Packing halls and press shops that stack cartons by hand need a floor-mounted, four-axis palletizing robot arm, complete with its gripper. It picks closed cartons by their flat tops, keeps them level, and sets them down turned as the stack requires. The buyer runs a fleet, keeps it going with its own fitters and pays for every repair, so cables and any part spent in a mishap must be replaceable with the arm still anchored. If the swing runs away at full speed, something mechanical must stop it. A held carton must not fall when power or air fails.

The arm works two shifts indoors, at 5 to 40 °C, in cardboard dust. It is a middle-priced product, and 300 a year are planned. The maker is a general machinery firm with machining, sheet-metal, painting and assembly shops, and can call on foundries, forges, gear cutters, moulders, extruders and the usual drive and pneumatics suppliers.

| Target or limit | Value |
|---|---|
| Load in the gripper | 10 kg |
| Reach, swing axis to hand axis | at least 1,350 mm |
| Carton tops served, above floor | 150 mm at full reach; 1,000 mm at 900 mm reach |
| Swing / hand rotation | ±150° / ±300° |
| Speed, arm axes / hand | 180°/s / 320°/s |
| Repeatability | ±0.1 mm |
| Smallest carton top | 250 x 250 mm |
| Mass | at most 170 kg |
| Plinth, flush with the floor | 400 mm square, four M16 anchors on a 280 mm square; connections may overhang behind |
| Tool face | ISO 9409-1-80-6-M8 |
| Supply | 400 V three-phase, 4.2 kW; air at 0.6 MPa in 8 mm tube |
| Working life | 30,000 h |

---

## What a stretched arm with a carton asks

The worst case is full stretch with 10 kg. I allow 14 kg for the lower arm, 21 kg at the elbow (drive, crank and rods), 5 kg for the forearm, and 21 kg at the wrist (9 wrist, 2 gripper, 10 load). These are estimates until the parts are weighed.

- Shoulder: 9.81 x (14 x 0.31 + 21 x 0.62 + 5 x 0.93 + 21 x 1.24) = 471 N m.
- Elbow, forearm level: 9.81 x (5 x 0.33 + 21 x 0.65) = 150 N m, or about 160 with the upper rod.
- Swing inertia: 21 x 1.5² + 5 x 1.08² + 21 x 0.77² + 14 x 0.46² = 68 kg m², or about 74 with the turntable and the motor's geared rotor. At 220°/s it stores ½ x 74 x 3.84² = 550 J, which the swing's stop must absorb.

## Link lengths and the level hand

The shoulder stands 145 mm ahead of the swing axis and 385 mm up. The hand axis is 115 mm ahead of the wrist pivot. With the elbow opened to 145°, two 550 mm links reach 145 + 115 + 2 x 550 x sin 72.5° = 1,309 mm, which is too short. Links of 600 mm would do. I take 650 mm, which gives 1,500 mm and leaves room for a pallet that stands out of place.

| Choice | Taken | Alternative, and why it loses |
|---|---|---|
| Keeping the hand level | Two parallelograms in series | A driven tilt axis. Another 400 W motor takes the motors from 4.15 to 4.55 kW, so that their power must be capped harder, and adds a brake and a cable to maintain |
| Elbow drive | At the elbow | At the shoulder, through a drive link. It takes 9.81 x 11 x 0.62 = 67 N m off the shoulder, which has 129 to spare, but adds another link line |
| Swing cables | Up through a hollow reducer | Round the outside, where cartons can catch a loop that must follow ±170° |
| Gripping | Vacuum cups | Side clamps, which need free space beside each carton on the stack |

The first parallelogram runs from the turntable's horn through the rear rod to a bell crank at the elbow; the second runs from the crank through the upper rod to the wrist. The crank's arms are 265 and 205 mm long. Over the working range both linkages stay at least 14° from folding flat.

## Four drives

| Axis | Motor, ratio | Rated / peak torque | Need |
|---|---|---|---|
| Swing | 1 kW, 121.7:1 | 309 / 920 N m | 920 / 84 = 11 rad/s² with the gear pair, full speed in 0.35 s |
| Shoulder | 2 kW, 121:1 | 600 / 1,500 N m | 471 N m held |
| Elbow | 750 W, 126:1 | 240 / 720 N m | 160 N m held |
| Hand | 400 W, 50:1 | 50 / 140 N m | a few N m; sized by its output bearing and hollow shaft |

The swing's hollow reducer gives only 31.5:1. Alone it would leave 3.18 x 31.5 x 0.8 = 80 N m, so a 29:112 gear pair goes before it and also moves the motor off the cable way. Its 0.15 mm backlash becomes 0.15 / 84 / 31.5 x 1,500 = 0.085 mm at full reach. The elbow's reducer is rated 412 N m, well above its motor, for long life.

Pilots centre the links on their reducers, and one dowel clocks each. At the shoulder six M14 screws, which must be class 10.9, carry torque by friction: 6 x 75 kN x 0.1 x 0.046 m = 2,070 N m against 1,500. Hard steel plates keep their heads from sinking into the aluminium.

## Stopping a runaway

A cast dog on the base's deck meets a steel finger that hangs from the turntable, at 171° each way. A rigid stop would pass the blow to the castings. This finger bends: 18 kN x 0.106 m x 0.30 rad = 570 J. The large gear ahead of the reducer adds about ½ x 0.01 x (31.5 x 3.84)² = 73 J, which bends it up to 2° further. A drive that still pushes with 920 N m, at 0.13 m radius, adds 920 / 0.13 x 0.032 = 226 J, which makes 850 J. The finger must be 39 mm wide under its head instead of 30, to bend at 18 x (39 / 30)² = 30 kN and take 30 kN x 0.032 m = 960 J; its head, screws and dog, and the arm's castings, have to be worked out for that force. Two screws come out from above, and the bent finger lifts out through its own slot.

At the wrist, a deep bearing cap stands in the upper rod's path. The rod lands on it with the forearm 41.3° above level, 1.3° past the working limit and 12.7° before the linkage folds flat.

## Cables, air and the cups

Seven lines are clamped in the base's rear trunk, lie in a loose loop under the deck and rise through a 40 mm sleeve. The shortest is free for 1.05 m, so 170° twists it 162° per metre; the cable is rated for 180. A conduit carries five lines past the elbow, held on 80 mm pillars outside the planes of rod and crank.

The hand's ±360° would wind up a vacuum hose. The vacuum therefore enters a rotary union on top of the hand's motor and goes down a pipe in its hollow shaft.

Four 80 mm cups stand on a 136 mm square. At 0.7 bar each holds about 4,300 mm² x 0.07 = 300 N, three times the load's weight. The ejector sucks with its valve dead, and a non-return valve holds the vacuum if air fails. Cardboard leaks, so a 24-litre tank with a non-return valve and a pressure switch comes with the arm and stands in the air line by the cabinet. When the pressure falls to 0.5 MPa, the switch has the arm set the carton down. I allow the ejector 2 litres of free air a second, down to 0.4 MPa: 24 x 1 bar / 2 = 12 s, against some 5 s for the longest way down. The tank doesn't help if the tube bursts beyond it, nor for long if a power cut stops both arm and compressor.

## What 300 a year means for the pieces

This volume pays for foundry patterns, but hardly for die-casting tools. Milling the lower arm from solid would start with about 22 kg of plate.

| Pieces | Material | Process, and what it asks |
|---|---|---|
| Base | Cast iron | Sand cast round one core; drafted walls, machining stock on seats |
| Turntable | Ductile iron | Sand cast round two cores, milled |
| Lower arm, forearm, wrist housing | A356 | Cored sand castings; bearing and reducer seats bored afterwards |
| Horn, bell crank | A356 | Sand cast flat; rimmed, open plates |
| Gear and pinion | 16MnCr5 | Turned, hobbed, hardened, ground |
| Crank journal, sleeve, spacers, pin bush, washers | C45 | Turned |
| Rod pins, wrist shaft | 42CrMo4 | Turned |
| Adapters, caps, gripper spacer | 6061-T6 | Turned, drilled |
| Tool flange | 7075-T6 | Turned, drilled, one flat milled |
| Gripper plate | 6061-T6 | Milled from plate |
| Tie rods | C45 | Cut from bright bar, threaded |
| Vacuum pipe | Stainless 304 | Cut from drawn tube, threaded, polished |
| Lids, bottom cover, rear box, bracket | DC01 | Laser-cut, folded where needed |
| Encoder board | FR4 | Etched, assembled |
| Connector panel | S235 | Laser-cut, tapped |
| Stop finger, hub plates | S355, 450 HB wear steel | Laser-cut; the finger's screw holes drilled |

Motors with brakes, reducers, bearings, size 20 rod ends, seals, connectors, ejector, air tank, union and cups are bought.

## Building it and mending it

The swing reducer goes under the turntable, and both go onto the base. The stop finger drops in from above. Shoulder drive, lower arm and horn follow; then the forearm with its drive, held by two screws while the crank journal goes on. The wrist is built on the bench and hung on its shaft. Crank, rods, harness, the remaining covers and the gripper come last.

The swing cables are meant to come out through the base's hatch, the panel window and the turntable's side lid, with the arm anchored.

## Check against the brief

| Target | Verdict |
|---|---|
| 10 kg | Met by the drives: shoulder at 79 % and elbow at 67 % of rated torque, on estimated masses. The forearm's root is estimated at 25 MPa while the swing speeds up and the elbow only holds, but at 48 at the elbow's peak torque, against 55 endurable; the strut's relief is still to be calculated, and the root to be tested |
| Reach | Met: 1,500 mm |
| Carton tops | Met: 150 mm at 1,350 mm reach; 1,175 mm at 900 mm |
| Level cartons | Met by the linkage; both rods are set to 650 mm |
| Swing, hand | Met: ±170°, ±360° |
| Speed | Met in short moves: 220 and 375°/s; the fastest motor turns 4,620 rpm of 5,000, but is rated at 3,000, so the motors' heating over a full cycle must be calculated |
| Repeatability | To be tested |
| 250 mm carton top | Met: the cups span 216 mm |
| Mass | Met on an estimate of 152 kg; to be weighed |
| Plinth, anchors, tool face | Plinth and anchors met: feet within 360 mm, holes on 280 mm. Tool face: 50 mm pilot and six M8 on 80 mm met; the rim is 116 mm against the standard's 100, and must be turned down |
| Supply | Rated motor output is 4.15 kW, and with losses all four would pass 4.2 kW. The controller therefore caps the drives' joint draw at 4.0 kW, at some cost in pace. Brakes, encoders and valve take 0.07 kW, which leaves 0.13 for the controls; the draw is to be tested. Air met: 8 mm inlet |
| Runaway swing | Finger met by calculation if the drive's torque is cut, missed if it isn't; its screws, the dog and the castings need their own sums at 18 kN too; to be tested |
| Load held on failure | Power loss: to be tested, and missed if the compressor stops too and the tank runs empty. Air loss: met by calculation if the supply fails, to be tested; missed if the tube bursts beyond the tank, as the carton then relies on tight cups, and cardboard leaks |
| Repairs while anchored | Met for the stop finger, and for the upper rod and crank bearings, which unscrew from outside; drawing new swing cables round the covered loop is to be tested |
| Life | To be tested; the elbow reducer is estimated at 70,000 h, from the usual 6,000 h at rated torque and 15 rpm. Always at full stretch and 30 rpm, the shoulder's would last only 6,000 x (600 / 471)^(10/3) x 15 / 30 = 6,700 h, and the swing's, rated 490 N m, sees peaks of 920. Their mean torques over a real cycle must be found, and larger reducers taken if they miss 30,000 h |
| Dust, temperature | To be tested |
| Middle price | Not costed; to be done before release |

Trade-offs, and what they leave open:

- Shoulder and elbow have no hard stops of their own; the controller's safety-rated limits guard them.
- The wrist's stop is for slow set-up moves. Even the elbow's rated 240 N m puts up to 5.5 kN on the crank, and its inner bearing takes 5.5 x 45 / 25 = 9.9 kN, over its static rating of about 6.6 kN. At the elbow's full 720 N m the cap pushes the rod with 720 / 0.20 = 3.6 kN, about 640 MPa in bending, and the rod bends. Rod and crank bearings need checking after any hard contact. This stays open: both must be made stronger, or the elbow's push on the stop limited.
- The elbow reducer's flange takes away half the forearm beam's width at its root. The 27 mm that it leaves would see about 40 MPa against 55 endurable, and for a casting whose break would drop the hand, that margin of 1.4 is too thin. A pad cast on the far side makes the root 35 mm thick, for 0.1 kg. The swing's 11 rad/s² bends it sideways with 245 N m, and the load bends it down with 160. On 35 x 65 mm, with section moduli of 13.3 and 24.6 cm³ and the strut left out, that is 245 / 13.3 + 160 / 24.6 = 25 MPa, less than half of what the casting endures. But the elbow's peak 720 N m makes it 245 / 13.3 + 720 / 24.6 = 48 MPa, a margin of only 1.15. What the strut takes off has to be worked out before release, and the pad thickened if that is too little. It is still to be tested.
- The stop finger must be taken out and inspected after every overrun, and the swing cables are wearing parts.

## A live swing and a carton without air

Besides the air tank, which is bought and stands by the cabinet, the model that follows lacks three things: the wider stop finger, a rim of 100 mm at the tool face, and a hold on the carton that needs no air, for a burst tube or a long power cut. All three have to be worked out before its release, as do the points left open above.

design.py (build123d, millimetres) builds the pieces and their assembly, and ends with product, the parts list, where each made piece names the folder of its shop programs. Its other words: bodies: what moves as one, the first standing still; joins: how the copies of a body hold; joints: a tree, each at 0 in the pose drawn; stops: copies that meet at the end of a range; loops: pins that close a linkage; couples: gears, screws, belts and cables; cables: drawn only; order: each copy with the way it comes from, and how far; show: about six seconds of the product at work; stands: false if it is held, hung or bolted down; mounted: what a wall, door or bench holds; carries: the load of its use; yearly: how many are made in a year; spec: the ratings, loads, sizes and flows of such a product; drives: what moves each axis; tools: tool points with their payload; unit: two parts of one bought reducer or screw. Part 1 of 5:

FILE: design.py
"""Four-axis palletizing arm, 10 kg, with two levelling parallelograms and a four-cup vacuum gripper."""

import functools
import math
from collections import namedtuple

from build123d import *


# Links are drawn in side view: x along the link, y up, and z, the "depth", out of the arm's plane toward its near side.
SIDE = Plane.XZ
DRAFT = 1.5
DRAFT_TALL = 1.0
STOCK = 3
BLEND = 2.5
LEAD_IN = 0.5
RAMP, RAMP_ANGLE = 2, 30  # leads an O-ring into its bore
RAMP_FLARE = RAMP * math.tan(math.radians(RAMP_ANGLE))
PILOT_PLAY, SEAT_PLAY, CASE_PLAY = 0.03, 0.04, 0.09  # between a motor and its reducer; of a hub in its seat; of a case in its milled bore
PITCH = {3: 0.5, 4: 0.7, 5: 0.8, 6: 1.0, 8: 1.25, 10: 1.5, 12: 1.75, 14: 2.0}
CLEAR = {3: 3.4, 4: 4.5, 5: 5.5, 6: 6.6, 8: 9, 10: 11, 14: 15.5}
FINE, COARSE, AIR_PITCH = 1.5, 2.5, 1


def polar(radius, angle, about=(0, 0)):
    return about[0] + radius * math.cos(math.radians(angle)), about[1] + radius * math.sin(math.radians(angle))


def circle_of(count, diameter, first=0, about=(0, 0)):
    return [polar(diameter / 2, first + 360 * k / count, about) for k in range(count)]


def mirrored(*half):
    """An outline that is symmetric about x = 0, from its right half."""
    return [*half, *(type(step)((-step[0], *step[1:])) for step in reversed(half))]


# ---- Axes and linkage
BASE_TURN = -8
SHOULDER = (145, 385)
ARM_LENGTH = FOREARM_LENGTH = 650
ARM_LEAN = 11.5
ARM_ANGLE = 90 + ARM_LEAN
ELBOW_INNER, ELBOW_LIMITS = 180 - ARM_ANGLE, (145, 38)
REAR_ARM = polar(265, 152)
FRONT_ARM = polar(205, 54)
J4_AHEAD = 115
ELBOW = polar(ARM_LENGTH, ARM_ANGLE, SHOULDER)
WRIST = polar(FOREARM_LENGTH, 0, ELBOW)
HORN_PIN, CRANK_REAR_PIN = ((x + REAR_ARM[0], z + REAR_ARM[1]) for x, z in (SHOULDER, ELBOW))
CRANK_FRONT_PIN, WRIST_PIN = ((x + FRONT_ARM[0], z + FRONT_ARM[1]) for x, z in (ELBOW, WRIST))
ROD_DEPTH = 105

Motor = namedtuple("Motor", "name frame pilot circle screw flange shaft shaft_length key tip_screw body brake encoder torque grams bore", defaults=[0])
SERVO = "AC servo motor {}, 400 V, 3000 rpm rated and 5000 top, with shaft oil seal, 24 V brake, thermal protector and 23-bit absolute encoder"
J1_MOTOR = Motor(SERVO.format("1 kW, frame 80, high inertia"), 80, 70, 90, 6, 8, 19, 35, 6, 6, 100, 34, 26, 3.18, 4100)
J2_MOTOR = Motor(SERVO.format("2 kW, frame 130"), 130, 110, 145, 8, 12, 22, 55, 6, 6, 130, 44, 28, 6.37, 10200)
J3_MOTOR = Motor(SERVO.format("750 W, frame 80"), 80, 70, 90, 6, 8, 19, 35, 6, 6, 84, 34, 26, 2.39, 3500)
J4_MOTOR = Motor(SERVO.format("400 W, frame 60, hollow shaft with a seal seat in its end"), 60, 50, 70, 5, 7, 20, 30, 6, None, 78, 32, 26, 1.27, 1700, bore=10)
# flange: from and to, measured from the output face; ring: the free bore of the pilot's O-ring, which its groove stretches 2 to 3%; rear_d: the bore that centres the motor's adapter
Reducer = namedtuple("Reducer", "name ratio length flange_d flange body_d pilot_d output_d circle screws screw input_d ring rear_d", defaults=[0])
J1_GEAR = Reducer("hollow cycloidal reducer 222 x 68, 31.5:1, with main bearings and seal", 31.5, 68, 222, (28, 52), 182, 182, 140, 204, 8, 10, 72, 174)
J2_GEAR = Reducer("cycloidal reducer size 60, 190 x 70, 121:1, 600 N m, with main bearings and seal", 121, 70, 190, (16, 40), 160, 160, 130, 175, 16, 8, 36, 152, rear_d=148)
J3_GEAR = Reducer("cycloidal reducer size 42, 159 x 65, 126:1, 412 N m, with main bearings and seal", 126, 65, 159, (20, 40), 136, 136, 118, 147, 16, 6, 30, 129, rear_d=128)
J4_GEAR = Reducer("strain wave reducer size 32, 50:1, with hollow Oldham hub, crossed roller bearing and seals", 50, 50, 142, (31, 43), 120, 80, 80, 131, 16, 5, 32, 74)
Bearing = namedtuple("Bearing", "bore outside width")
PIVOT_BEARING = Bearing(25, 47, 12)
GEAR_BEARING = Bearing(55, 72, 9)
SLEEVE_SEAL = Bearing(46, 62, 7)
PIPE_SEAL = Bearing(8, 14, 4)

# ---- Clocking and zeros
# a pilot centres each link on its reducer's output, and one dowel clocks it; J4's is pressed into the tool flange, the others into the output: diameter, length and spots
OUTPUT_DOWELS = {"J1": (8, 24, [polar(56, 180)]), "J2": (10, 24, [polar(48, 0)]), "J3": (8, 60, [polar(41, 30)]), "J4": (6, 20, [polar(33, 90)])}
DOWEL_SUNK, DOWEL_HOLE, DOWEL_GRIP = 12, 13, 0.02
DOWEL_FLOAT = 1  # each way along the radial slots of base and lower arm, so that dowel and pilot don't bind
DOWEL_CLEAR = 0.5  # where a dowel passes through the crank journal and the gripper spacer, which their spigots centre
J4_DIAMOND_HEAD, J4_DIAMOND_LAND, J4_DIAMOND_WAIST = (5.96, 9), 1, 4.5  # J4's dowel is a diamond pin
# an axis stands at its zero when a gauge pin goes through a reamed hole in both its links: J1 ahead, lower arm upright, forearm square to it; J4 takes a two-pin gauge
ZERO_PIN, ZERO_DEPTH, ZERO_BOSS_D = 6, 10, 20
J1_ZERO, J1_ZERO_SEAT = polar(156.5, 56), (18, 166)
J2_ZERO_R, J3_ZERO_R, J4_ZERO_Z = 111, 91, (-10, -97)
J2_ZERO, J3_ZERO = polar(J2_ZERO_R, 90, SHOULDER), (0, -J3_ZERO_R)

# ---- Base
DRUM_R, DRUM_TOP, DRUM_WALL, BASE_RELIEF = 162, 122, 11, 2
DECK = (44, 56)
DECK_BOSS_R, DECK_BOSS = 82, (40, 63)  # faced on both sides, so that the J1 reducer's case turns 2 clear of it
J1_SEAT = 60
FOOT_CORNER, FOOT_WIDTH, FOOT_TOP = 180, 76, 24
FOOT_RIB, FOOT_RIB_REACH, FOOT_RIB_TOP = 10, 216, 60
ANCHOR_SQUARE, ANCHOR_D, ANCHOR_BOSS_D, ANCHOR_SEAT = 280, 18, 34, 27
ANCHORS = circle_of(4, ANCHOR_SQUARE * math.sqrt(2), 45)
TOE_HOLE = (224, 13)
BASE_DOWEL_D, BASE_DOWELS = 12, [polar(side * TOE_HOLE[1], side * 45 + 90, polar(TOE_HOLE[0], side * 45)) for side in (1, -1)]
JACK_SCREW, JACK_SCREWS = 10, [polar(-side * TOE_HOLE[1], side * angle + 90, polar(TOE_HOLE[0], side * angle)) for side in (1, -1) for angle in (45, 135)]
TRUNK_END, TRUNK_HALF, TRUNK_TOP, TRUNK_WALL, TRUNK_TOP_WALL = -283, 105, 108, 9, 12
TRUNK_FLOOR = BASE_RELIEF + 7
TIER_INSET, TIER_TOP = 5, 118
HATCH_X, HATCH, BASE_LID = -222, (52, 150), (104, 190)
HATCH_SCREWS = [(HATCH_X + x, y) for x in (-38, 38) for y in (-80, 80)]
PANEL_Z, PANEL_WINDOW, PANEL = 54, (150, 62), (186, 92)
PANEL_SCREWS = [(y, PANEL_Z + z) for y in (-85, 85) for z in (-30, 30)]
REAR_FACE = Plane((TRUNK_END, 0, 0), x_dir=(0, -1, 0), z_dir=(-1, 0, 0))
DOG_BEARING, DOG_FROM, DOG_THICK, DOG_TOP = 307, 95, 18, 75
CABLE_WAY_END, CABLE_WAY_HALF = -200, 48
COVER_R, COVER_SEAT, COVER_LUG, COVER_SCREWS = 150, 6, (32, 20), circle_of(5, 282)
BASE_EARTH, BASE_EARTH_SEAT = (-90, 55), (30, 46)
CLIP_X, CLIP, CLIP_TOP, CLIP_SCREW_SEAT = -212, (15, 66), 58, 53  # on the trunk's floor, under the hatch
CLIP_SCREWS = [(CLIP_X, y) for y in (-26, 26)]
# from the clip the harness lies loose in a loop under the deck, and turns in to the sleeve between two carrier screws
LOOP_R, LOOP_BEND, LOOP_ENTRY = 112, 45, 140
# each line through the base: its spot in the sleeve, along and across the way in, its height in the loop and in the clip, and its diameter
BASE_LINES = {"J1": (-6, 10, 24.5, 43, 9), "J2": (6, 10, 14.5, 32, 9), "J3": (12, 0, 13, 28, 7.5), "J4": (6, -10, 14, 31, 7),
              "trunk": (-7.5, 0, 26.5, 47, 9), "valve": (0, 0, 19.5, 37, 5), "air": (-6, -10, 23, 42, 8)}
CLIP_SPREAD = 1.6
# grease that is pumped in above J1, or behind J3, leaves by a port in the reducer's output
J1_DRAIN_BEARING, PORT_D, PORT_RING = 260, 5, 7
J1_DRAIN, J3_DRAIN = polar(42, J1_DRAIN_BEARING), polar(41, 210)
STUD, STUD_THREAD = 10, 10
J1_CARRIER_SCREWS = circle_of(9, 112)
SLEEVE_SEAT_D, SLEEVE_GRIP, SLEEVE_BORE, SLEEVE_TOP = 47, 0.07, 40, 182

# ---- Turntable
TABLE = (125, 178)
TABLE_BOSS_R, TABLE_SEAT = 116, J1_SEAT + J1_GEAR.flange[1]
TABLE_PILOT_TOP, TABLE_CEILING, GEAR_ROOM_R, GEAR_ROOM_LOW = 130, 166, 106, 141
TABLE_POCKETS = [(8, 50), (214, 256), (262, 304), (310, 352)]
J1_CASE_SCREWS = circle_of(J1_GEAR.screws, J1_GEAR.circle, 7.5)
HUB_R, HUB_LOW, GEAR_BEARING_Z, SEAL_Z = 46, 154, 155, 167
TUNNEL_HALF, TUNNEL_LOW, TUNNEL_EAVE, TUNNEL_RIDGE, TUNNEL_ROOF = 117, 135, 211, 52, 257
TUNNEL_FAR, TUNNEL_STEP, TUNNEL_MOUTH, TUNNEL_WALL, ROOF_THICK = -40, 98, 168, 10, 16
ROOF_SLOPE = math.degrees(math.atan2(TUNNEL_ROOF - TUNNEL_EAVE, TUNNEL_HALF - TUNNEL_RIDGE))
LID_SCREWS = [(x, z) for x in (-112, 112) for z in (146, 203)] + [(0, 140)]
VENT_AT = (-80, 172)
TUNNEL_PORT_D, TUNNEL_PORTS = 32, [(-60, 212), (72, 204)]
PORT_LINES = {"power": (-6, 9), "encoder": (7, 5.5)}  # through each port: across, and diameter
GLAND_D, GLAND_DEPTH, GLAND_BODY = 32, 134, (62, 20)
GLAND_SEAT = Plane(((TUNNEL_HALF + TUNNEL_RIDGE) / 2 - 4, -GLAND_DEPTH, TUNNEL_ROOF - ((TUNNEL_HALF - TUNNEL_RIDGE) / 2 - 4) * math.tan(math.radians(ROOF_SLOPE))),
                   x_dir=(0, 1, 0), z_dir=(math.sin(math.radians(ROOF_SLOPE)), 0, math.cos(math.radians(ROOF_SLOPE))))
LEDGE_X, LEDGE_Z = -135, 135
LEDGE_SCREWS = [(-150, y) for y in (-36, 0, 36)]
DUCT_Z, DUCT, DUCT_R = 193, (58, 24), 8
ENTRY_X, ENTRY_THICK = LEDGE_X + 10, 8
# each line through the duct: across, up and diameter
DUCT_LINES = {"trunk": (0, 0, 9), "J1": (20, 4, 5.5), "J2": (10, -4, 5.5), "J3": (-10, -6, 5.5), "J4": (-20, -5, 5.5), "valve": (11, 6, 5), "air": (-10, 5, 8), "vacuum": (-20, 5, 8)}
LUG_END, LUG_LOW, LUG_HALF, LUG_HOLE = 185, 128, 14, (174, 168)
# J1's stop is a T of plate, whose finger hangs through a slot behind the tunnel
STOP_R, STOP_THICK, STOP_TIP, STOP_SEAT = 130, 20, 59, 173
STOP_ROOT_WIDTH, STOP_TIP_WIDTH, STOP_HEAD = 30, 20, (114, 25)
STOP_SLOT, STOP_RECESS, STOP_CORNER, STOP_THREAD = (72, 24), (120, 26), 7.5, 24
STOP_PLANE = Plane((*polar(STOP_R, DOG_BEARING - 180), 0), x_dir=(*polar(1, DOG_BEARING - 90), 0), z_dir=(0, 0, 1))
STOP_SCREWS = [(x, 0) for x in (-47, 47)]
RING_R, RING_NEAR, RING_FAR, UPRIGHT_WEB = 105, 30, -45, 8
OUTPUT_DEPTH = 38
J2_SEAT = OUTPUT_DEPTH - J2_GEAR.flange[1]
J2_ADAPTER_CIRCLE = 182
MODULE, GEAR_TEETH, PINION_TEETH = 1.5, 112, 29
BACKLASH = 0.15
PINION_BEARING = 24.5 * 360 / GEAR_TEETH
PINION_AT = polar(MODULE * (GEAR_TEETH + PINION_TEETH) / 2, PINION_BEARING)
J1_MOTOR_SEAT, PINION_FLOOR, PINION_ROOM_D, SCREW_BOSS = 180, 134, 52, (18, 158)
FILL_PLUG, J1_FILL_HOLES = 6, [polar(88, angle) for angle in (120, 140)]

# ---- Horn and bell crank
PLATE_MID, RIM_HALF, WEB_HALF, WINDOW_EDGE = 144, 12, 6, 1
PIN_BOSS_R, PIN_BOSS = 32, (130, 158)
PIN_DISH_R, PIN_DISH = 26, 156
PIN_SPIGOT_D, PIN_SPIGOT = 16, 7
PIN_SCREWS = circle_of(3, 38, 90)
HORN_FOOT, HORN_FOOT_DEPTH, HORN_TOE = 14, (TUNNEL_STEP + 2, 164), 52
HORN_FIN = (8, 30, 18)
HORN_RELIEF = polar(9, ROOF_SLOPE / 2 - 90, (-TUNNEL_RIDGE, TUNNEL_ROOF))
HORN_SCREWS = [(x, 114) for x in (-38, 0, 38)]
HORN_DOWELS, HORN_DOWEL, DOWEL_DEPTH = [(x, 114) for x in (-19, 19)], (8, 20), 10.5
DIAMOND_LAND, DIAMOND_WAIST = 2, 6  # of the diamond pin in the second hole
DIAMOND_COLLAR, DIAMOND_SEAT = (11, 2), (12, 2.1)  # its collar is sunk in the roof, where the horn's foot traps it
DIAMOND_SPOT = (HORN_DOWELS[1][0], -HORN_DOWELS[1][1])
HORN_UPPER_WINDOW = [(-101, 473, 7), (-79, 473, 7), (-74, 410, 4), (-110, 403, 4)]
HORN_LOWER_WINDOW = [(-112, 366, 4), (-65, 381, 4), (-40, 323, 4), (-104, 288, 6)]
CRANK_HUB_R, CRANK_HUB, CRANK_LIP = 37, (113, 162), 6
CRANK_EYE, CRANK_EYE_R = (-11, 90), 48
CRANK_REAR_WINDOW = [(-186, 130, 5), (-77, 131, 8), [-86, 97], (-81, 55, 6), [-132, 86], (-187, 103, 5)]
CRANK_FRONT_WINDOW = [(32, 149, 5), (67, 158, 3), [71, 138], (88, 126, 3), [78, 106], (63, 82, 7), [54, 119]]
CRANK_CLIP_HOLES, CRANK_CLIP_BOSS = [(77, 156), (91, 133)], (17, 10)
CRANK_PLUG_ANGLE, CRANK_PLUG_DEPTHS = -42, (134, 151)
CRANK_PLUG_SIDE = Plane((*polar(CRANK_HUB_R, CRANK_PLUG_ANGLE), 0), x_dir=(0, 0, 1), z_dir=(*polar(1, CRANK_PLUG_ANGLE), 0))
CRANK_PLUGS = [(depth, 0) for depth in CRANK_PLUG_DEPTHS]
CAP_D, CAP_THICK, CAP_SPIGOT, SHIM = 70, 4, 5.5, 0.5
CAP_SCREWS = circle_of(3, 58)
# the wrist's near cap stands out across the upper rod's plane; the rod lands on it 13 degrees short of the parallelogram's dead centre
STOP_CAP_DEPTH, STOP_CAP_SCREW_SEAT = 37, 32

# ---- Lower arm
ARM_BACK, ARM_MID, ARM_FACE = 35, 60, 85
SHOULDER_R, ELBOW_R, ARM_FLANK_R = 100, 83, 4000
SHOULDER_DISH_R, ELBOW_DISH_R, DISH_FLOOR = 86, 73, 75
GROOVE = [(92, 43, 14), (552, 40, 12), (552, 70, 12), [380, 69], (92, 82, 16)]
GROOVE_FLOOR = 69
BACK_POCKET, BACK_POCKET_FLOOR = (125, 548, 58), 73
HUB_SCREWS = [(x, side * y) for side in (-1, 1) for x, y in ((-28, 39), (0, 43), (28, 39))]
HUB_POCKET_R, HUB_POCKET_FROM, HUB_POCKET_FLOOR, HUB_PLATE = 63, 26, 59, 6
GREASE_PLUG = 10
PILLARS, PILLAR_SEAT, PILLAR, PILLAR_THREAD = [(200, 33), (350, 33)], ARM_FACE - 1.5, (13, 80), 14  # they hold the conduit outside the rod's and the crank's planes
JOURNAL_D, JOURNAL_TOP, JOURNAL_SPIGOT_D, JOURNAL_SPIGOT = 110, 90, 40, 4
JOURNAL_SEAT = DISH_FLOOR - 2
JOURNAL_SCREWS = circle_of(6, 82, 0)
ELBOW_SCREWS, ELBOW_SCREW_SEAT = circle_of(2, 82, 90), 64  # hold the forearm while the journal is off
JOURNAL_KEY_D, JOURNAL_KEY_HOLES = 8, [*ELBOW_SCREWS, J3_DRAIN]

# ---- Forearm
FOREARM_HUB_R, FOREARM_NEAR, FOREARM_FAR = 82, 30, -38
J3_SEAT = OUTPUT_DEPTH - J3_GEAR.flange[1]
J3_ADAPTER_CIRCLE, J3_SEAT_D, BEAM_HEEL = 148, 2 * FOREARM_HUB_R + 2, 44  # the beam's near half ends at its heel, beside the reducer's flange
HEEL_R, J3_SEAT_CORNER = 12, 3  # blend the beam into the hub, at the heel's foot and round the flange's seat
J3_SEAT_OPEN = (76, 261)  # between these angles the seat is flat out to the hub's edge
BEAM = [(20, 13, 79), (646, -17, 36)]
BEAM_HALF, BEAM_BEVEL, BEAM_WALL, BEAM_ROOM = 29, 12, 7, (92, 611)
ROOT_PAD, ROOT_PAD_FACE = [(25, 16, 8), (112, 12, 8), (112, 69, 8), (25, 75, 8)], FOREARM_FAR + 1  # thickens the beam's far half where the reducer's flange takes the near one
STRUT, STRUT_HALF, STRUT_FLANGE = [(24, -87), [337, -36], (640, -35)], 20, 11
STRUT_HEEL = (28, 58, -76, -52)
STRUT_GAP = [(102, 30), (102, -52, 6), [230, -26], (366, -10, 4), (366, 20)]
NOSE_R, NOSE_HALF = 36, 45
BEAM_HOLE_D, BEAM_HOLES = 18, [(105, 49), (584, 14)]
BEAM_PORT, BEAM_PORTS = (46, 24), [(262, 32), (430, 22)]
BEAM_EXIT_X, BEAM_EXIT = 584, (44, 28)
BRACKET_SCREWS = [(174, 38), (194, 38)]
# each line to the wrist: its spot in the port, its depth in the beam, and its diameter
WRIST_LINES = {"vacuum": ((-13, 0), 8.5, 8), "J4": ((0, 3), 0, 7), "J4 encoder": ((12, -3), -8, 5.5)}
EXIT_SLOPES = {"vacuum": 50, "J4": 30, "J4 encoder": 30}
BEAM_FALL = math.degrees(math.atan2(BEAM[0][2] - BEAM[1][2], BEAM[1][0] - BEAM[0][0]))
EXIT_Y = BEAM[1][2] + (BEAM[1][0] - BEAM_EXIT_X) * math.tan(math.radians(BEAM_FALL))
EXIT_SEAT = Plane((BEAM_EXIT_X, EXIT_Y, 0), x_dir=(*polar(1, -BEAM_FALL), 0), z_dir=(*polar(1, 90 - BEAM_FALL), 0))
LIFTING_X, LIFTING_PAD, LIFTING_SEAT, LIFTING_THREAD = 76, 30, 78, (12, 22)

# ---- Wrist
HOUSING_R, HOUSING_WALL, HOUSING_LOW, HOUSING_FLOOR, HOUSING_TOP = 75, 9, -40, -20, 157
EAR_R, EAR = 37, (48, 76)
EAR_MOUTH_D, EAR_MOUTH = 47.4, 72  # leads the bearing in
CHEEK_BACK = [(80, HOUSING_TOP), [55, 80], (4, EAR_R - 1)]
WRIST_LUG_R, WRIST_LUG = 26, (44, EAR[1])
SIDE_WINDOW = mirrored((26, 11, 11), [15, 60], (10.5, 118, 9))
FRONT_WINDOW = mirrored((10, 16, 9), (19, 143, 10))
FRONT_WINDOW_ANGLE = 43
WRIST_CLIP_HOLES = [(64, -1), (64, -26), (113, 126)]
J4_PILOT_D = 100
J4_OUTPUT = -89
WRIST_PIN_PILOT, WRIST_PIN_THREAD, WRIST_PIN_PITCH = 10, 16, 2
WRIST_CLAMP_SCREW, WRIST_CLAMP, WRIST_CLAMP_X = (76, 94), (12, 32, 28), 62  # inside the far cheek; the cables rise through it
WRIST_CLAMP_LINES = {"J4": 54, "J4 encoder": 41}

# ---- Motor adapters, gears and pivots, whose bearings are sealed and greased for life
ADAPTER_LIP, ADAPTER_LIP_WALL, ADAPTER_FLOAT = 4, 4, 0.2
J2_ADAPTER, J3_ADAPTER = ((outside, thick, OUTPUT_DEPTH - far - gear.length + ADAPTER_LIP) for outside, thick, far, gear in ((202, 14, RING_FAR, J2_GEAR), (158, 12, FOREARM_FAR, J3_GEAR)))
J4_ADAPTER_FLANGE, J4_ADAPTER_HAT, J4_ADAPTER_WAY = 6, (88, 52), 40
J4_SET_SCREW, J4_SET_SCREW_Z = 4, 38
ADAPTER_SPIGOT, MOTOR_PILOT, MOTOR_SHOULDER = 9, 3, 4
MOTOR_SCREW_LENGTH = {5: 16, 6: 20, 8: 25}
O_CORD, O_GROOVE = 2.5, (2.0, 3.4)
MOTOR_RECESS = MOTOR_PILOT + O_GROOVE[0]  # each motor's pilot squeezes an O-ring in the corner of its recess
FACE_RING, J1_FACE_RING = 24, 60
INPUT_NOSE = 26
GEAR_FACE, GEAR_PILOT_D, GEAR_SCREWS, GEAR_SCREW_SEAT = (138, 152), 56, circle_of(6, 76), 146.5
PINION_FACE, PINION_HUB_D, PINION_WASHER_SEAT = (137, 153), 34, 144
KEY_RISE = 2.5
WASHER_D, WASHER_THICK = 29, 4
SPACER_D, SPACER_LENGTH = 32, 13
CRANK_BEARINGS = (CRANK_HUB[0] + CRANK_LIP, CRANK_HUB[0] + CRANK_LIP + PIVOT_BEARING.width + SPACER_LENGTH)
CRANK_WASHER = CRANK_BEARINGS[1] + PIVOT_BEARING.width
WRIST_BEARING = NOSE_HALF + SPACER_LENGTH
WRIST_WASHER = WRIST_BEARING + PIVOT_BEARING.width
END_THREAD = 14
SLIP, BEARING_GRIP, PLUG_GRIP, RUBBER_GRIP, GROMMET_GRIP = 0.02, 0.02, 0.08, 0.3, 1.2

# ---- Tie rods; the rod ends are ISO 12240-4 series K, size 20
ROD_D, ROD_THREAD, ROD_SCREWED_IN = 20, 55, 28
EYE_D, EYE_WIDTH, BALL_D, BALL_WIDTH, EYE_SHANK = 50, 18, 35, 25, 77
FOREARM_STOP = math.degrees(math.atan2(FRONT_ARM[1], FRONT_ARM[0]) - math.asin((CAP_D + ROD_D) / 2 / math.hypot(*FRONT_ARM)))  # above level
ROD_LENGTH = ARM_LENGTH - 2 * (EYE_SHANK - ROD_SCREWED_IN)
BALL_NEAR, BALL_FAR = ROD_DEPTH + BALL_WIDTH / 2, ROD_DEPTH - BALL_WIDTH / 2
PIN_FLANGE_D, PIN_FLANGE, PIN_SHOULDER_D = 50, 10, 25
WRIST_PIN_HEAD, WRIST_PIN_SHOULDER, WRIST_PIN_END = (30, 14), 50, 22  # shoulder screw ISO 7379

# ---- Tool flange and gripper, heights from the wrist pivot
FLANGE_D, FLANGE = 116, (-128, -86)
FLANGE_SCREWS = [polar(33, angle + side * 12) for angle in (30, 150, 210, 330) for side in (-1, 1)]
FLANGE_SCREW_SEAT, GREASE_WAY, GREASE_WELL, GREASE_SINK = -103, -95, (20, -100), 11
TOOL_PILOT_D, TOOL_PILOT, TOOL_CIRCLE, TOOL_SCREW, TOOL_THREAD, TOOL_PIN = 50, 6, 80, 8, 16, 8  # tool face to ISO 9409-1-80-6-M8
TOOL_SCREWS, TOOL_DOWEL = circle_of(6, TOOL_CIRCLE), polar(TOOL_CIRCLE / 2, 270)
TOOL_DOWEL_DEPTHS = (10, 7)
GRIPPER_SPACER_D, GRIPPER_SPACER_BORE = 114, 36
PLATE, PLATE_ARM, PLATE_REACH = (-160, -148), 40, 134
SLOT_WIDTH, SLOT = 16.5, (84, 116)
CUP_SQUARE = 136
CUPS = circle_of(4, CUP_SQUARE * math.sqrt(2), 45)
STEM_TOP, STEM_END, CUP_TOP, CUP_LIP, CUP_D = -112, -218, -228, -262, 80
TUBE_D, TUBE_Z, TEE_X, TUBE_BEND = 8, -98, 116, 24
# the vacuum passes J4 from a rotary union on the motor, down a pipe in its hollow shaft, and out at the flange's far side
PIPE, PIPE_BORE, PIPE_THREAD, PIPE_TAPER = (-108, 144), 5, 8, (0.8, 2.5)
CROSS_WAY_Z, FLANGE_FLAT, FLANGE_ELBOW_R, SPLITTER_Z = -111, (57, -101), 84, -65
UNION_THREAD, UNION_D, UNION_HEIGHT, UNION_PORT_Z, COVER_WALL = 16, 22, 28, 19, 6
UNION_RING, UNION_RING_Z, UNION_GROOVE = (7.5, 1.5), -10.5, (1.2, 2.1)

# ---- Sheet covers
SHEET, BEND_R = 2, 2
BOX_SHEET, BOX_BEND_R, PANEL_THICK = 3, 3, 6
EARTH_LUG, EARTH_WASHER = 1.4, 0.6
POWER_AT, POWER_CUTOUT, POWER_SCREW_GRID = (-26, PANEL_Z), (65, 35), (83, 32)  # heavy-duty connector, size 10B
POWER_SCREWS = [(POWER_AT[0] + a * POWER_SCREW_GRID[0] / 2, PANEL_Z + b * POWER_SCREW_GRID[1] / 2) for a in (-1, 1) for b in (-1, 1)]
SIGNAL_AT, AIR_AT, DRAIN_AT, EARTH_AT = (36, PANEL_Z + 14), (64, PANEL_Z + 17), (62, PANEL_Z - 16), (34, PANEL_Z - 18)
BOX_END, BOX_HALF, BOX_TOP, BOX_SEAM = -225, 85, 212, 0.4
CLINCH_HOLE, STANDOFF_D = 5.4, 4.2
BOX_LID_FLANGE, BOX_LID_SCREWS = 18, [(y, 201) for y in (-60, 0, 60)]
EJECTOR_AT, EJECTOR = (-210, -22), (20, 100, 50)
EJECTOR_SCREWS = [(EJECTOR_AT[0], EJECTOR_AT[1] + y) for y in (-42, 42)]
EXHAUST_AT, BULKHEAD = (-206, 175), 16  # the ejector blows out through the far wall
BOARD_AT, BOARD, BOARD_Z = (-171, 0), (54, 120, 1.6), 145
BOARD_HOLES = [(x, y) for x in (-22, 22) for y in (-55, 55)]
CELL_AT = (16, 0)
CELL_HOLES = [(CELL_AT[0] + 6 * way, 23.25 * way) for way in (-1, 1)]  # of a Keystone 2460 holder for one AA cell
BOARD_PLUGS = {name: (-12, y) for name, y in (("trunk", 0), ("J1", 42), ("J2", 22), ("J3", -22), ("J4", -42))}
BRACKET_X, BRACKET_Y, BRACKET_REACH, BRACKET_THICK = (150, 204), (12, 64), 64, 3
BRACKET_HOLE, BRACKET_HOLE_D = (sum(BRACKET_Y) / 2, -67), GLAND_D + 0.5
CONDUIT_D, CONDUIT_CLIP, CONDUIT_OFF = 34, (20, 2), 32
CONDUIT_CORE, CONDUIT_LINES = 7.5, {"J3": (0, 7.5), "J3 encoder": (72, 5.5), "J4 encoder": (144, 5.5), "J4": (216, 7), "vacuum": (288, 8)}  # bearing and diameter
CONDUIT_TWIST, CABLE_GRIP = -80, 0.2


# ---------------------------------------------------------------- features


def outline(*steps):
    """A closed sketch. A step is a corner (x, y), a rounded corner (x, y, radius), or [x, y], a point on an arc between its neighbours."""
    if sum(a[0] * b[1] - a[1] * b[0] for a, b in zip(steps, steps[1:] + steps[:1])) < 0:
        steps = steps[:1] + steps[:0:-1]
    with BuildSketch() as sketch:
        with BuildLine():
            for k, step in enumerate(steps):
                after, beyond = steps[(k + 1) % len(steps)], steps[(k + 2) % len(steps)]
                if isinstance(after, list):
                    ThreePointArc(step[:2], tuple(after), beyond[:2])
                elif isinstance(step, tuple):
                    Line(step[:2], after[:2])
        make_face()
        for x, y, radius in (step for step in steps if len(step) == 3):
            fillet(sketch.vertices().sort_by_distance((x, y, 0))[0], radius)
    return sketch.sketch


def discs(diameter, *spots):
    with BuildSketch() as sketch:
        with Locations(*(spots or [(0, 0)])):
            Circle(diameter / 2)
    return sketch.sketch


def oblong(width, height, radius=0, *spots):
    with BuildSketch() as sketch:
        with Locations(*(spots or [(0, 0)])):
            RectangleRounded(width, height, radius) if radius else Rectangle(width, height)
    return sketch.sketch


def span(x0, x1, y0, y1, radius=0):
    return oblong(x1 - x0, y1 - y0, radius, ((x0 + x1) / 2, (y0 + y1) / 2))


def hexagon(across_flats):
    with BuildSketch() as sketch:
        RegularPolygon(across_flats / 2, 6, major_radius=False)
    return sketch.sketch


def prism(sketch, start, end, plane=Plane.XY, mode=Mode.ADD):
    """Extrudes the sketch between two heights over the plane."""
    return extrude(plane.offset(start) * sketch, amount=end - start, dir=plane.z_dir, mode=mode)


def cut(sketch, start, end, plane=Plane.XY):
    prism(sketch, start, end, plane, Mode.SUBTRACT)


def drafted(sketch, start, *ends, edge=0, taper=DRAFT, plane=Plane.XY):
    """The sketch at the height start, narrowing by the draft toward each end, whose rim is rounded by edge."""
    halves = []
    for end in ends:
        with BuildPart() as half:
            extrude(sketch, amount=abs(end - start), dir=(0, 0, 1))
            draft(half.faces().filter_by(Plane.XY, reverse=True), Plane.XY, taper)
            if edge:
                fillet(half.edges().group_by(Axis.Z)[-1], edge)
            if end < start:
                mirror(about=Plane.XY, mode=Mode.REPLACE)
        halves.append(plane.offset(start) * half.part)
    with BuildPart() as whole:
        add(halves)
    return whole.part


def broken(profile):
    """The points of a turned profile; a third number in a point is the chamfer of that corner."""
    points = []
    for k, (r, z, *size) in enumerate(profile):
        for other in (profile[k - 1], profile[(k + 1) % len(profile)]) if size else ():
            share = size[0] / math.dist((r, z), other[:2])
            points.append((r + (other[0] - r) * share, z + (other[1] - z) * share))
        points += [] if size else [(r, z)]
    return points


def turned(profile, at=(0, 0), plane=Plane.XY, mode=Mode.ADD):
    """Revolves a profile of (radius, height) about the plane's normal through a spot."""
    origin = plane.from_local_coords(at)
    revolve(Plane(origin, x_dir=plane.x_dir, z_dir=-plane.y_dir) * outline(*broken(profile)), Axis(origin, plane.z_dir), mode=mode)


def seat(diameter, mouth, floor, at=(0, 0), plane=Plane.XY, ramp=False):
    """A bore with a lead-in chamfer at its mouth, or a ramp where an O-ring goes in."""
    r, (flare, deep) = diameter / 2, (RAMP_FLARE, RAMP) if ramp else (LEAD_IN, LEAD_IN)
    turned([(0, mouth), (r + flare, mouth), (r, mouth + math.copysign(deep, floor - mouth)), (r, floor), (0, floor)], at, plane, Mode.SUBTRACT)


def tap_drill_depth(size, depth, pitch=None):
    return depth + math.ceil(3 * (pitch or PITCH[size]))


def tapped(size, spots, mouth, depth, plane=Plane.XY, pitch=None):
    """Blind tapped holes; depth is signed along the plane's normal, and the tap drill goes three pitches further."""
    cut(discs(size, *spots), mouth, mouth + depth, plane)
    cut(discs(size - (pitch or PITCH[size]), *spots), mouth, mouth + math.copysign(tap_drill_depth(size, abs(depth), pitch), depth), plane)


def motor_screws(motor, about=(0, 0)):
    return circle_of(4, motor.circle, 45, about)


def motor_thread(motor):
    """Depth of the thread for a motor's flange screw."""
    return MOTOR_SCREW_LENGTH[motor.screw] - motor.flange + math.ceil(2 * PITCH[motor.screw])


def case_screws(gear, about=(0, 0)):
    return circle_of(gear.screws, gear.circle, 0, about)


def adapter_screws(circle, about=(0, 0), hand=1):
    """Eight screws that fall between the reducer's sixteen; hand is -1 as seen from the far side."""
    return circle_of(8, circle, hand * 11.25, about)


def dowel_holes(axis, about=(0, 0), play=0):
    diameter, _, spots = OUTPUT_DOWELS[axis]
    return discs(diameter + play, *((about[0] + x, about[1] + y) for x, y in spots))


def dowel_slot(axis):
    """A slot that points at the joint's axis; its flanks fit the dowel."""
    diameter, _, [(x, y)] = OUTPUT_DOWELS[axis]
    with BuildSketch() as slot:
        with Locations((x, y)):
            SlotCenterToCenter(2 * DOWEL_FLOAT, diameter + SLIP, rotation=math.degrees(math.atan2(y, x)))
    return slot.sketch


def countersunk(size, spots, face, way=-1, plane=Plane.XY):
    """Seats for ISO 10642 heads."""
    r = 1.12 * size
    for spot in spots:
        turned([(0, face), (r, face), (0, face + way * r)], spot, plane, Mode.SUBTRACT)


def revolved(profile):
    """A piece that is nothing but its turned profile."""
    with BuildPart() as piece:
        turned(profile)
    return piece.part


def ring(bore, outside, start, end, chamfer=LEAD_IN):
    """The profile of a plain ring."""
    return [(r / 2, z, chamfer) if chamfer else (r / 2, z) for r, z in ((bore, start), (outside, start), (outside, end), (bore, end))]


# ---------------------------------------------------------------- castings


def blend(bodies, radius=BLEND):
    """Adds to a casting, and rounds the inside corner that this leaves."""
    add(bodies)
    fillet(edges(Select.NEW), radius)


def cast_bore(diameter, at, parting, start, end, plane=Plane.XY):
    """A hole that the pattern leaves, narrowest at the parting."""
    flare = lambda height: (diameter / 2 + abs(height - parting) * math.tan(math.radians(DRAFT)), height)
    turned([(0, start), flare(start), flare(parting), flare(end), (0, end)], at, plane, Mode.SUBTRACT)


def foot_outline():
    tip = FOOT_CORNER * math.sqrt(2)
    return outline((120, -FOOT_WIDTH / 2), (tip - FOOT_WIDTH / 2, -FOOT_WIDTH / 2, 8), (tip, 0, 6), (tip - FOOT_WIDTH / 2, FOOT_WIDTH / 2, 8), (120, FOOT_WIDTH / 2))


@functools.cache
def base_body():
    """Drum with J1's stop dog, tiered rear trunk and four ribbed feet, with stock under the feet and on the seats."""
    foot = foot_outline()
    with BuildPart() as leg:
        add(drafted(foot, BASE_RELIEF, FOOT_TOP, edge=2.5))
        add(drafted(foot, BASE_RELIEF, -STOCK))
        blend(drafted(discs(ANCHOR_BOSS_D + 2, (ANCHOR_SQUARE / math.sqrt(2), 0)), FOOT_TOP - 1, ANCHOR_SEAT + 2, taper=10))
    with BuildPart() as rib:
        loft([Plane.XY.offset(FOOT_TOP - 1) * span(145, FOOT_RIB_REACH, -FOOT_RIB / 2, FOOT_RIB / 2, 3), Plane.XY.offset(FOOT_RIB_TOP) * span(148, DRUM_R - 3, -3.5, 3.5, 3)])
    ribs = [Pos(0, side * (FOOT_WIDTH / 2 - FOOT_RIB / 2 - 3.5), 0) * rib.part for side in (-1, 1)]
    with BuildPart() as body:
        add(drafted(discs(2 * DRUM_R + 4), BASE_RELIEF, DRUM_TOP, edge=3, taper=DRAFT_TALL))
        with PolarLocations(0, 4, 45):
            add([leg.part, *ribs])
        pads = body.edges().filter_by_position(Axis.Z, BASE_RELIEF - 0.1, BASE_RELIEF + 0.1).filter_by(lambda edge: edge.center().length < DRUM_R - 5)
        fillet([*body.edges(Select.NEW), *pads], BLEND)
        add(drafted(span(TRUNK_END - 4, -100, -TRUNK_HALF - 2, TRUNK_HALF + 2, 8), BASE_RELIEF, TRUNK_TOP, edge=3, taper=DRAFT_TALL))
        add(drafted(span(TRUNK_END + TIER_INSET, -100, TIER_INSET - TRUNK_HALF, TRUNK_HALF - TIER_INSET, 6), TRUNK_TOP - 1, TIER_TOP + 2))
        add(drafted(discs(2 * (DRUM_R - DRUM_WALL)), DRUM_TOP + 1, DECK[1], edge=6), mode=Mode.SUBTRACT)
        blend(drafted(discs(2 * DECK_BOSS_R), DECK[1] - 1, DECK_BOSS[1] + STOCK, edge=2, taper=10), 4)
        add(Rot(0, 0, DOG_BEARING) * drafted(span(DOG_FROM, DRUM_R - 4, -DOG_THICK / 2, DOG_THICK / 2, 4), DECK[1] - 1, DOG_TOP, edge=1.5, taper=DRAFT_TALL))
    return body.part


@functools.cache
def base_room():
    """The cored cable way: under the deck, through the trunk, and out at the hatch and the connector window"""
    inner = TRUNK_HALF - TRUNK_WALL
    with BuildPart() as room:
        add(drafted(discs(2 * (DRUM_R - DRUM_WALL) + 4), -30, DECK[0], edge=6))
        add(drafted(discs(2 * DECK_BOSS_R), DECK[0] + 1, DECK_BOSS[0] - 2, taper=30), mode=Mode.SUBTRACT)
        fillet(room.edges(Select.NEW), 4)
        with PolarLocations(0, len(COVER_SCREWS)):
            add(drafted(oblong(*COVER_LUG, 8, (COVER_R - 3, 0)), DECK[0] + 1, COVER_SEAT - 2), mode=Mode.SUBTRACT)
        with BuildPart(mode=Mode.PRIVATE) as trunk:
            prism(span(TRUNK_END + TRUNK_TOP_WALL, -100, -inner, inner, 8), TRUNK_FLOOR, TRUNK_TOP - TRUNK_TOP_WALL)
            fillet(trunk.edges().filter_by(Plane.XY), 4)
            add(drafted(span(TRUNK_END + TRUNK_TOP_WALL + TIER_INSET, -100, TIER_INSET - inner, inner - TIER_INSET, 8), TRUNK_TOP - TRUNK_TOP_WALL - 1, TIER_TOP - TRUNK_TOP_WALL, edge=3))
            cut(discs(2 * DRUM_R), 0, TIER_TOP)
            prism(span(CABLE_WAY_END, -120, -CABLE_WAY_HALF, CABLE_WAY_HALF, 10), -30, DECK[0] - 2)
            prism(oblong(*HATCH, 8, (HATCH_X, 0)), 50, TIER_TOP + 30)
            prism(oblong(*PANEL_WINDOW, 6, (0, PANEL_Z)), -20, 35, REAR_FACE)
        add(trunk.part)
    return room.part


def make_base():
    with BuildPart() as base:
        add(base_body())
        add(base_room(), mode=Mode.SUBTRACT)
        cut(oblong(700, 500), -STOCK, 0)
        cut(discs(2 * DECK_BOSS_R + 8), DECK_BOSS[0] - 3, DECK_BOSS[0])
        cut(span(TRUNK_END - 10, -DRUM_R - 3, -TRUNK_HALF - 10, TRUNK_HALF + 10), TIER_TOP, TIER_TOP + 5)
        cut(oblong(300, 300), 0, 10, REAR_FACE)
        cut(discs(ANCHOR_BOSS_D + 4, *ANCHORS), ANCHOR_SEAT, ANCHOR_SEAT + 3)
        cut(discs(ANCHOR_D, *ANCHORS), 0, ANCHOR_SEAT)
        cut(discs(BASE_DOWEL_D, *BASE_DOWELS), 0, ANCHOR_SEAT)
        cut(discs(JACK_SCREW, *JACK_SCREWS), 0, ANCHOR_SEAT)
        cut(discs(2 * DECK_BOSS_R + 4), DECK_BOSS[1], DECK_BOSS[1] + STOCK)
        seat(J1_GEAR.output_d, DECK_BOSS[1], J1_SEAT)
        seat(SLEEVE_SEAT_D, DECK_BOSS[0], J1_SEAT)
        cut(discs(CLEAR[10], *J1_CARRIER_SCREWS), DECK_BOSS[0], J1_SEAT)
        cut(dowel_slot("J1"), J1_SEAT, J1_SEAT - DOWEL_HOLE)
        tapped(STUD, [J1_DRAIN], DECK_BOSS[0], STUD_THREAD, pitch=AIR_PITCH)
        cut(discs(PORT_D, J1_DRAIN), DECK_BOSS[0], J1_SEAT)
        cut(discs(ZERO_PIN, J1_ZERO), DRUM_TOP, DRUM_TOP - ZERO_DEPTH)
        cut(discs(5, *HATCH_SCREWS), TIER_TOP, TIER_TOP - TRUNK_TOP_WALL - 1)
        cut(discs(5, *PANEL_SCREWS), 0, -TRUNK_TOP_WALL - 1, REAR_FACE)
        cut(discs(5, *CLIP_SCREWS), BASE_RELIEF, TRUNK_FLOOR)
        cut(discs(5, BASE_EARTH), *DECK)
        cut(discs(BASE_EARTH_SEAT[0], BASE_EARTH), DECK[0], BASE_EARTH_SEAT[1])
        cut(discs(2 * COVER_R + 2) - discs(2 * (COVER_R - COVER_LUG[0])), BASE_RELIEF, COVER_SEAT)
        tapped(5, COVER_SCREWS, COVER_SEAT, 10)
    return base.part


def tunnel_outline(wider=0, higher=0, radius=0):
    """The house-shaped section of the cable tunnel: walls and floor moved out by wider, the roof by higher."""
    rise = higher / math.cos(math.radians(ROOF_SLOPE))
    slope = math.tan(math.radians(ROOF_SLOPE))
    corners = [(TUNNEL_HALF + wider, TUNNEL_LOW - wider), (TUNNEL_HALF + wider, TUNNEL_EAVE + rise - wider * slope), (TUNNEL_RIDGE + (rise - higher) / slope, TUNNEL_ROOF + higher)]
    return outline(*mirrored(*((*corner, radius) if radius else corner for corner in corners)))


def roof_line(reach):
    """The machined roof, from reach before the left eave to reach beyond the right one."""
    return mirrored((TUNNEL_RIDGE, TUNNEL_ROOF), polar(reach, -ROOF_SLOPE, (TUNNEL_HALF, TUNNEL_EAVE)))


@functools.cache
def table_disc():
    with BuildPart() as disc:
        prism(discs(2 * DRUM_R), *TABLE)
        fillet(disc.edges().group_by(Axis.Z)[-1], 10)
        add(drafted(span(-200, 200, TABLE[0] + 0.5, TABLE[1] - 0.5), 0, -170, 170, taper=DRAFT_TALL, plane=SIDE), mode=Mode.INTERSECT)
    return disc.part


@functools.cache
def turntable_body():
    """Disc, cable tunnel, upright with the shoulder ring, motor pad and front lug, with stock on the seats."""
    neck = [(*polar(RING_R - 3, -38, SHOULDER), 5), [160, 232], (159, 165, 5)]
    with BuildPart() as upright:
        add(drafted(discs(2 * RING_R, SHOULDER), 0, RING_NEAR, edge=3, plane=SIDE))
        add(drafted(discs(2 * RING_R, SHOULDER), 0, RING_FAR - STOCK, plane=SIDE))
        blend(drafted(outline((205, 325, 5), [153, 232], (152, 165, 5), (-52, 165, 5), (-52, 259, 5), [14, 297], (*polar(RING_R - 3, 180, SHOULDER), 5)), 0, -UPRIGHT_WEB, UPRIGHT_WEB, edge=3, plane=SIDE), 4)
    with BuildPart() as body:
        add(table_disc())
        add(drafted(span(-190, LEDGE_X - STOCK - 2, LEDGE_Z + STOCK - 1, 200), 100, 0, taper=DRAFT_TALL, plane=SIDE), mode=Mode.SUBTRACT)
        add(drafted(span(-190, LEDGE_X - STOCK - 2, LEDGE_Z + STOCK - 1, 200), -100, 0, taper=DRAFT_TALL, plane=SIDE), mode=Mode.SUBTRACT)
        prism(discs(2 * TABLE_BOSS_R), TABLE_SEAT - STOCK, TABLE[0] + 10)
        blend(drafted(tunnel_outline(3, 6, 6), 0, TUNNEL_MOUTH + STOCK, taper=DRAFT_TALL, plane=SIDE) + drafted(tunnel_outline(3, 6, 6), 0, TUNNEL_FAR, edge=4, taper=DRAFT_TALL, plane=SIDE), 4)
        blend(drafted(span(LEDGE_X - STOCK, -100, 160, 214, 4), 0, -39, 39, edge=3, plane=SIDE), 4)
        blend(upright.part, 4)
        add(drafted(outline(*neck, (neck[2][0] - 14, 165, 5), [146, 234], (neck[0][0] - 10, neck[0][1] + 10, 5)), 0, RING_FAR + 5, RING_NEAR - 2, edge=3, plane=SIDE))
        blend(drafted(outline((52, 255, 5), (67, 252, 5), (90, 302, 5), (77, 310, 5)), 0, RING_FAR + 7, RING_NEAR - 2, edge=3, plane=SIDE), 4)
        add(drafted(discs(J2_GEAR.flange_d - 2, SHOULDER), RING_NEAR, J2_SEAT + STOCK, edge=3, plane=SIDE), mode=Mode.SUBTRACT)
        cast_bore(J2_GEAR.body_d - 8, SHOULDER, 0, RING_FAR - STOCK, RING_NEAR, SIDE)
        add(drafted(discs(ZERO_BOSS_D, J2_ZERO), 0, -ZERO_DEPTH, RING_NEAR - 1, edge=2, plane=SIDE))
        add(drafted(span(150, LUG_END, LUG_LOW, TABLE[1] + 1, 3), 0, -LUG_HALF, LUG_HALF, edge=2, plane=SIDE))
        with BuildPart(mode=Mode.PRIVATE) as pad:
            add(drafted(span(PINION_AT[0] - 46, PINION_AT[0] + 46, 160, J1_MOTOR_SEAT + 4.5, 3), -30, -170, taper=DRAFT_TALL, plane=SIDE))
            prism(discs(2 * DRUM_R - 1), 150, 200, mode=Mode.INTERSECT)
        blend(pad.part)
    return body.part

@functools.cache
def turntable_rooms():
    """Two cores: the gear room with the hub's hollow and the pockets round it, and the tunnel with its ports"""
    outer, inner = DRUM_R - TUNNEL_WALL, TABLE_BOSS_R + 0.5
    with BuildPart() as under:
        add(drafted(discs(J1_GEAR.body_d - 2 * STOCK + 1), TABLE_SEAT - 10, GEAR_ROOM_LOW + 5, taper=DRAFT_TALL))
        add(drafted(discs(2 * GEAR_ROOM_R), (GEAR_ROOM_LOW + TABLE_CEILING) / 2, GEAR_ROOM_LOW, TABLE_CEILING, edge=5))
        add(drafted(discs(2 * HUB_R), TABLE_CEILING + 1, HUB_LOW - 1, taper=10), mode=Mode.SUBTRACT)
        add(drafted(discs(GEAR_BEARING.outside - 2 * STOCK), HUB_LOW - 2, TABLE_CEILING, edge=3, taper=10))
        for spot in motor_screws(J1_MOTOR, PINION_AT)[2:]:
            add(drafted(discs(SCREW_BOSS[0], spot), TABLE_CEILING + 1, SCREW_BOSS[1], edge=2, taper=10), mode=Mode.SUBTRACT)
        add(drafted(discs(PINION_ROOM_D - 2 * STOCK, PINION_AT), J1_MOTOR_SEAT + 10, PINION_FLOOR + STOCK, edge=3, taper=DRAFT_TALL))
        for start, end in TABLE_POCKETS:
            pocket = outline((*polar(outer, start), 8), list(polar(outer, (start + end) / 2)), (*polar(outer, end), 8),
                             (*polar(inner, end), 8), list(polar(inner, (start + end) / 2)), (*polar(inner, start), 8))
            add(drafted(pocket, TABLE_SEAT - 10, TABLE_CEILING, edge=4))
    with BuildPart() as tunnel:
        prism(tunnel_outline(-TUNNEL_WALL + 1, -5, 6), TUNNEL_FAR + TUNNEL_WALL, TUNNEL_STEP - 12, SIDE)
        prism(tunnel_outline(-TUNNEL_WALL, -ROOF_THICK, 6), TUNNEL_STEP - 12, TUNNEL_MOUTH + 40, SIDE)
        prism(discs(TUNNEL_PORT_D, *TUNNEL_PORTS), TUNNEL_FAR - 25, TUNNEL_FAR + TUNNEL_WALL + 1, SIDE)
        prism(oblong(*DUCT, DUCT_R, (0, DUCT_Z)), LEDGE_X - 30, -100, Plane.YZ)
        add(table_disc(), mode=Mode.SUBTRACT)
    return under.part, tunnel.part


def make_turntable():
    with BuildPart() as table:
        add(turntable_body())
        add(list(turntable_rooms()), mode=Mode.SUBTRACT)
        # underside: the reducer's seat, the centre gear's bearing and the sleeve's seal
        cut(discs(2 * DRUM_R), TABLE_SEAT - STOCK, TABLE_SEAT)
        seat(J1_GEAR.body_d, TABLE_SEAT, TABLE_PILOT_TOP, ramp=True)
        cut(discs(2 * HUB_R + 4), HUB_LOW - 2, GEAR_BEARING_Z)
        seat(GEAR_BEARING.outside, GEAR_BEARING_Z, GEAR_BEARING_Z + GEAR_BEARING.width)
        cut(discs(GEAR_BEARING.outside - 5), GEAR_BEARING_Z, SEAL_Z)
        seat(SLEEVE_SEAL.outside, SEAL_Z, SEAL_Z + SLEEVE_SEAL.width)
        cut(discs(SLEEVE_SEAL.bore + 4), SEAL_Z, TABLE[1] + 2)
        tapped(10, J1_CASE_SCREWS, TABLE_SEAT, 20)
        # top: the motor's seat, the stop's seat and slot, J1's zero and the ledge of the rear box
        cut(span(PINION_AT[0] - 50, PINION_AT[0] + 50, PINION_AT[1] - 44, 170), J1_MOTOR_SEAT, J1_MOTOR_SEAT + 6)
        seat(J1_MOTOR.pilot, J1_MOTOR_SEAT, J1_MOTOR_SEAT - MOTOR_RECESS, PINION_AT)
        cut(discs(PINION_ROOM_D, PINION_AT), J1_MOTOR_SEAT, PINION_FLOOR)
        tapped(J1_MOTOR.screw, motor_screws(J1_MOTOR, PINION_AT), J1_MOTOR_SEAT, -motor_thread(J1_MOTOR))
        cut(oblong(*STOP_RECESS, STOP_CORNER), STOP_SEAT, J1_MOTOR_SEAT + 6, STOP_PLANE)
        cut(oblong(*STOP_SLOT, STOP_CORNER), TABLE[0], STOP_SEAT, STOP_PLANE)
        tapped(10, STOP_SCREWS, STOP_SEAT, -STOP_THREAD, STOP_PLANE)
        cut(discs(J1_ZERO_SEAT[0], J1_ZERO), J1_ZERO_SEAT[1], TABLE[1])
        cut(discs(ZERO_PIN, J1_ZERO), *TABLE)
        cut(span(-190, LEDGE_X, -100, 100), LEDGE_Z, 220)
        cut(discs(5, *LEDGE_SCREWS), LEDGE_Z, TABLE[0] - 1)
        cut(discs(FILL_PLUG, *J1_FILL_HOLES), TABLE_CEILING - 1, TABLE[1])
        # roof: seats of the horn and of the conduit's fitting
        ridge, eave, far_eave, far_ridge = roof_line(20)
        cut(outline(ridge, eave, (eave[0], 280), (far_eave[0], 280), far_eave, far_ridge), TUNNEL_STEP, TUNNEL_MOUTH + STOCK, SIDE)
        cut(discs(10, *((x, -depth) for x, depth in HORN_SCREWS)), TUNNEL_ROOF, TUNNEL_ROOF - ROOF_THICK - 2)
        cut(discs(HORN_DOWEL[0], *((x, -depth) for x, depth in HORN_DOWELS)), TUNNEL_ROOF, TUNNEL_ROOF - DOWEL_DEPTH)
        cut(discs(DIAMOND_SEAT[0], DIAMOND_SPOT), TUNNEL_ROOF, TUNNEL_ROOF - DIAMOND_SEAT[1])
        cut(discs(GLAND_D), 0, -ROOF_THICK - 3, GLAND_SEAT)
        # near side: the lid's face and the shoulder reducer's seat
        cut(oblong(300, 300, 0, (0, 200)), TUNNEL_MOUTH, TUNNEL_MOUTH + STOCK, SIDE)
        tapped(4, LID_SCREWS, TUNNEL_MOUTH, -10, SIDE)
        cut(discs(J2_GEAR.flange_d + 2, SHOULDER), RING_NEAR, J2_SEAT, SIDE)
        seat(J2_GEAR.body_d, J2_SEAT, RING_FAR, SHOULDER, SIDE, ramp=True)
        tapped(8, case_screws(J2_GEAR, SHOULDER), J2_SEAT, -19, SIDE)
        cut(discs(6, LUG_HOLE), -LUG_HALF, LUG_HALF, SIDE)
        cut(discs(ZERO_PIN, J2_ZERO), -ZERO_DEPTH, RING_NEAR, SIDE)
        # far side: the motor adapter's face
        cut(discs(2 * RING_R + 4, SHOULDER), RING_FAR, RING_FAR - STOCK, SIDE)
        seat(J2_GEAR.body_d, RING_FAR, J2_SEAT, SHOULDER, SIDE, ramp=True)
        tapped(8, adapter_screws(J2_ADAPTER_CIRCLE, SHOULDER), RING_FAR, 19, SIDE)
    return table.part


def openwork(shape, panel, windows):
    """A plate with a raised rim round a sunk panel on both faces, and windows through its web."""
    with BuildPart() as plate:
        add(drafted(shape, PLATE_MID, PLATE_MID - RIM_HALF, PLATE_MID + RIM_HALF, edge=3, taper=3))
        for side in (-1, 1):
            add(drafted(panel, PLATE_MID + side * RIM_HALF, PLATE_MID + side * WEB_HALF, edge=3, taper=20), mode=Mode.SUBTRACT)
            for window in windows:
                add(drafted(window, PLATE_MID + side * (WEB_HALF + 1), PLATE_MID, taper=6), mode=Mode.SUBTRACT)
        web = plate.faces().filter_by(Plane.XY).filter_by(lambda face: math.isclose(abs(face.center().Z - PLATE_MID), WEB_HALF, abs_tol=0.01))
        fillet([edge for face in web for wire in face.inner_wires() for edge in wire.edges()], WINDOW_EDGE)
    return plate.part


def pin_boss(at):
    """A round boss for a rod pin, dished on its near face, with stock on its far one."""
    add(drafted(discs(2 * PIN_BOSS_R, at), PLATE_MID, PIN_BOSS[1], edge=2.5, taper=3))
    add(drafted(discs(2 * PIN_BOSS_R, at), PLATE_MID, PIN_BOSS[0] - 2, taper=3))
    add(drafted(discs(2 * PIN_DISH_R + 2, at), PIN_BOSS[1], PIN_DISH, taper=30), mode=Mode.SUBTRACT)


def pin_seat(at):
    """The face, the spigot's bore and three counterbored screw holes for a rod pin."""
    screws = [(at[0] + x, at[1] + y) for x, y in PIN_SCREWS]
    cut(discs(2 * PIN_BOSS_R + 4, at), PIN_BOSS[0] - 2, PIN_BOSS[0])
    seat(PIN_SPIGOT_D, PIN_BOSS[0], PIN_BOSS[0] + PIN_SPIGOT + 3, at)
    cut(discs(4, at), *PIN_BOSS)
    cut(discs(CLEAR[6], *screws), *PIN_BOSS)
    cut(discs(11, *screws), PIN_DISH - 6, PIN_BOSS[1])


def horn_foot(lower, upper):
    """The band that follows the tunnel's roof, between two heights over it."""
    def edge(lift):
        knee = (-TUNNEL_RIDGE - lift * math.tan(math.radians(ROOF_SLOPE / 2)), TUNNEL_ROOF + lift)
        return [(HORN_TOE, TUNNEL_ROOF + lift), knee, polar(lift, 90 + ROOF_SLOPE, polar(4, ROOF_SLOPE, (-TUNNEL_HALF, TUNNEL_EAVE)))]
    return [*edge(lower), *reversed(edge(upper))]
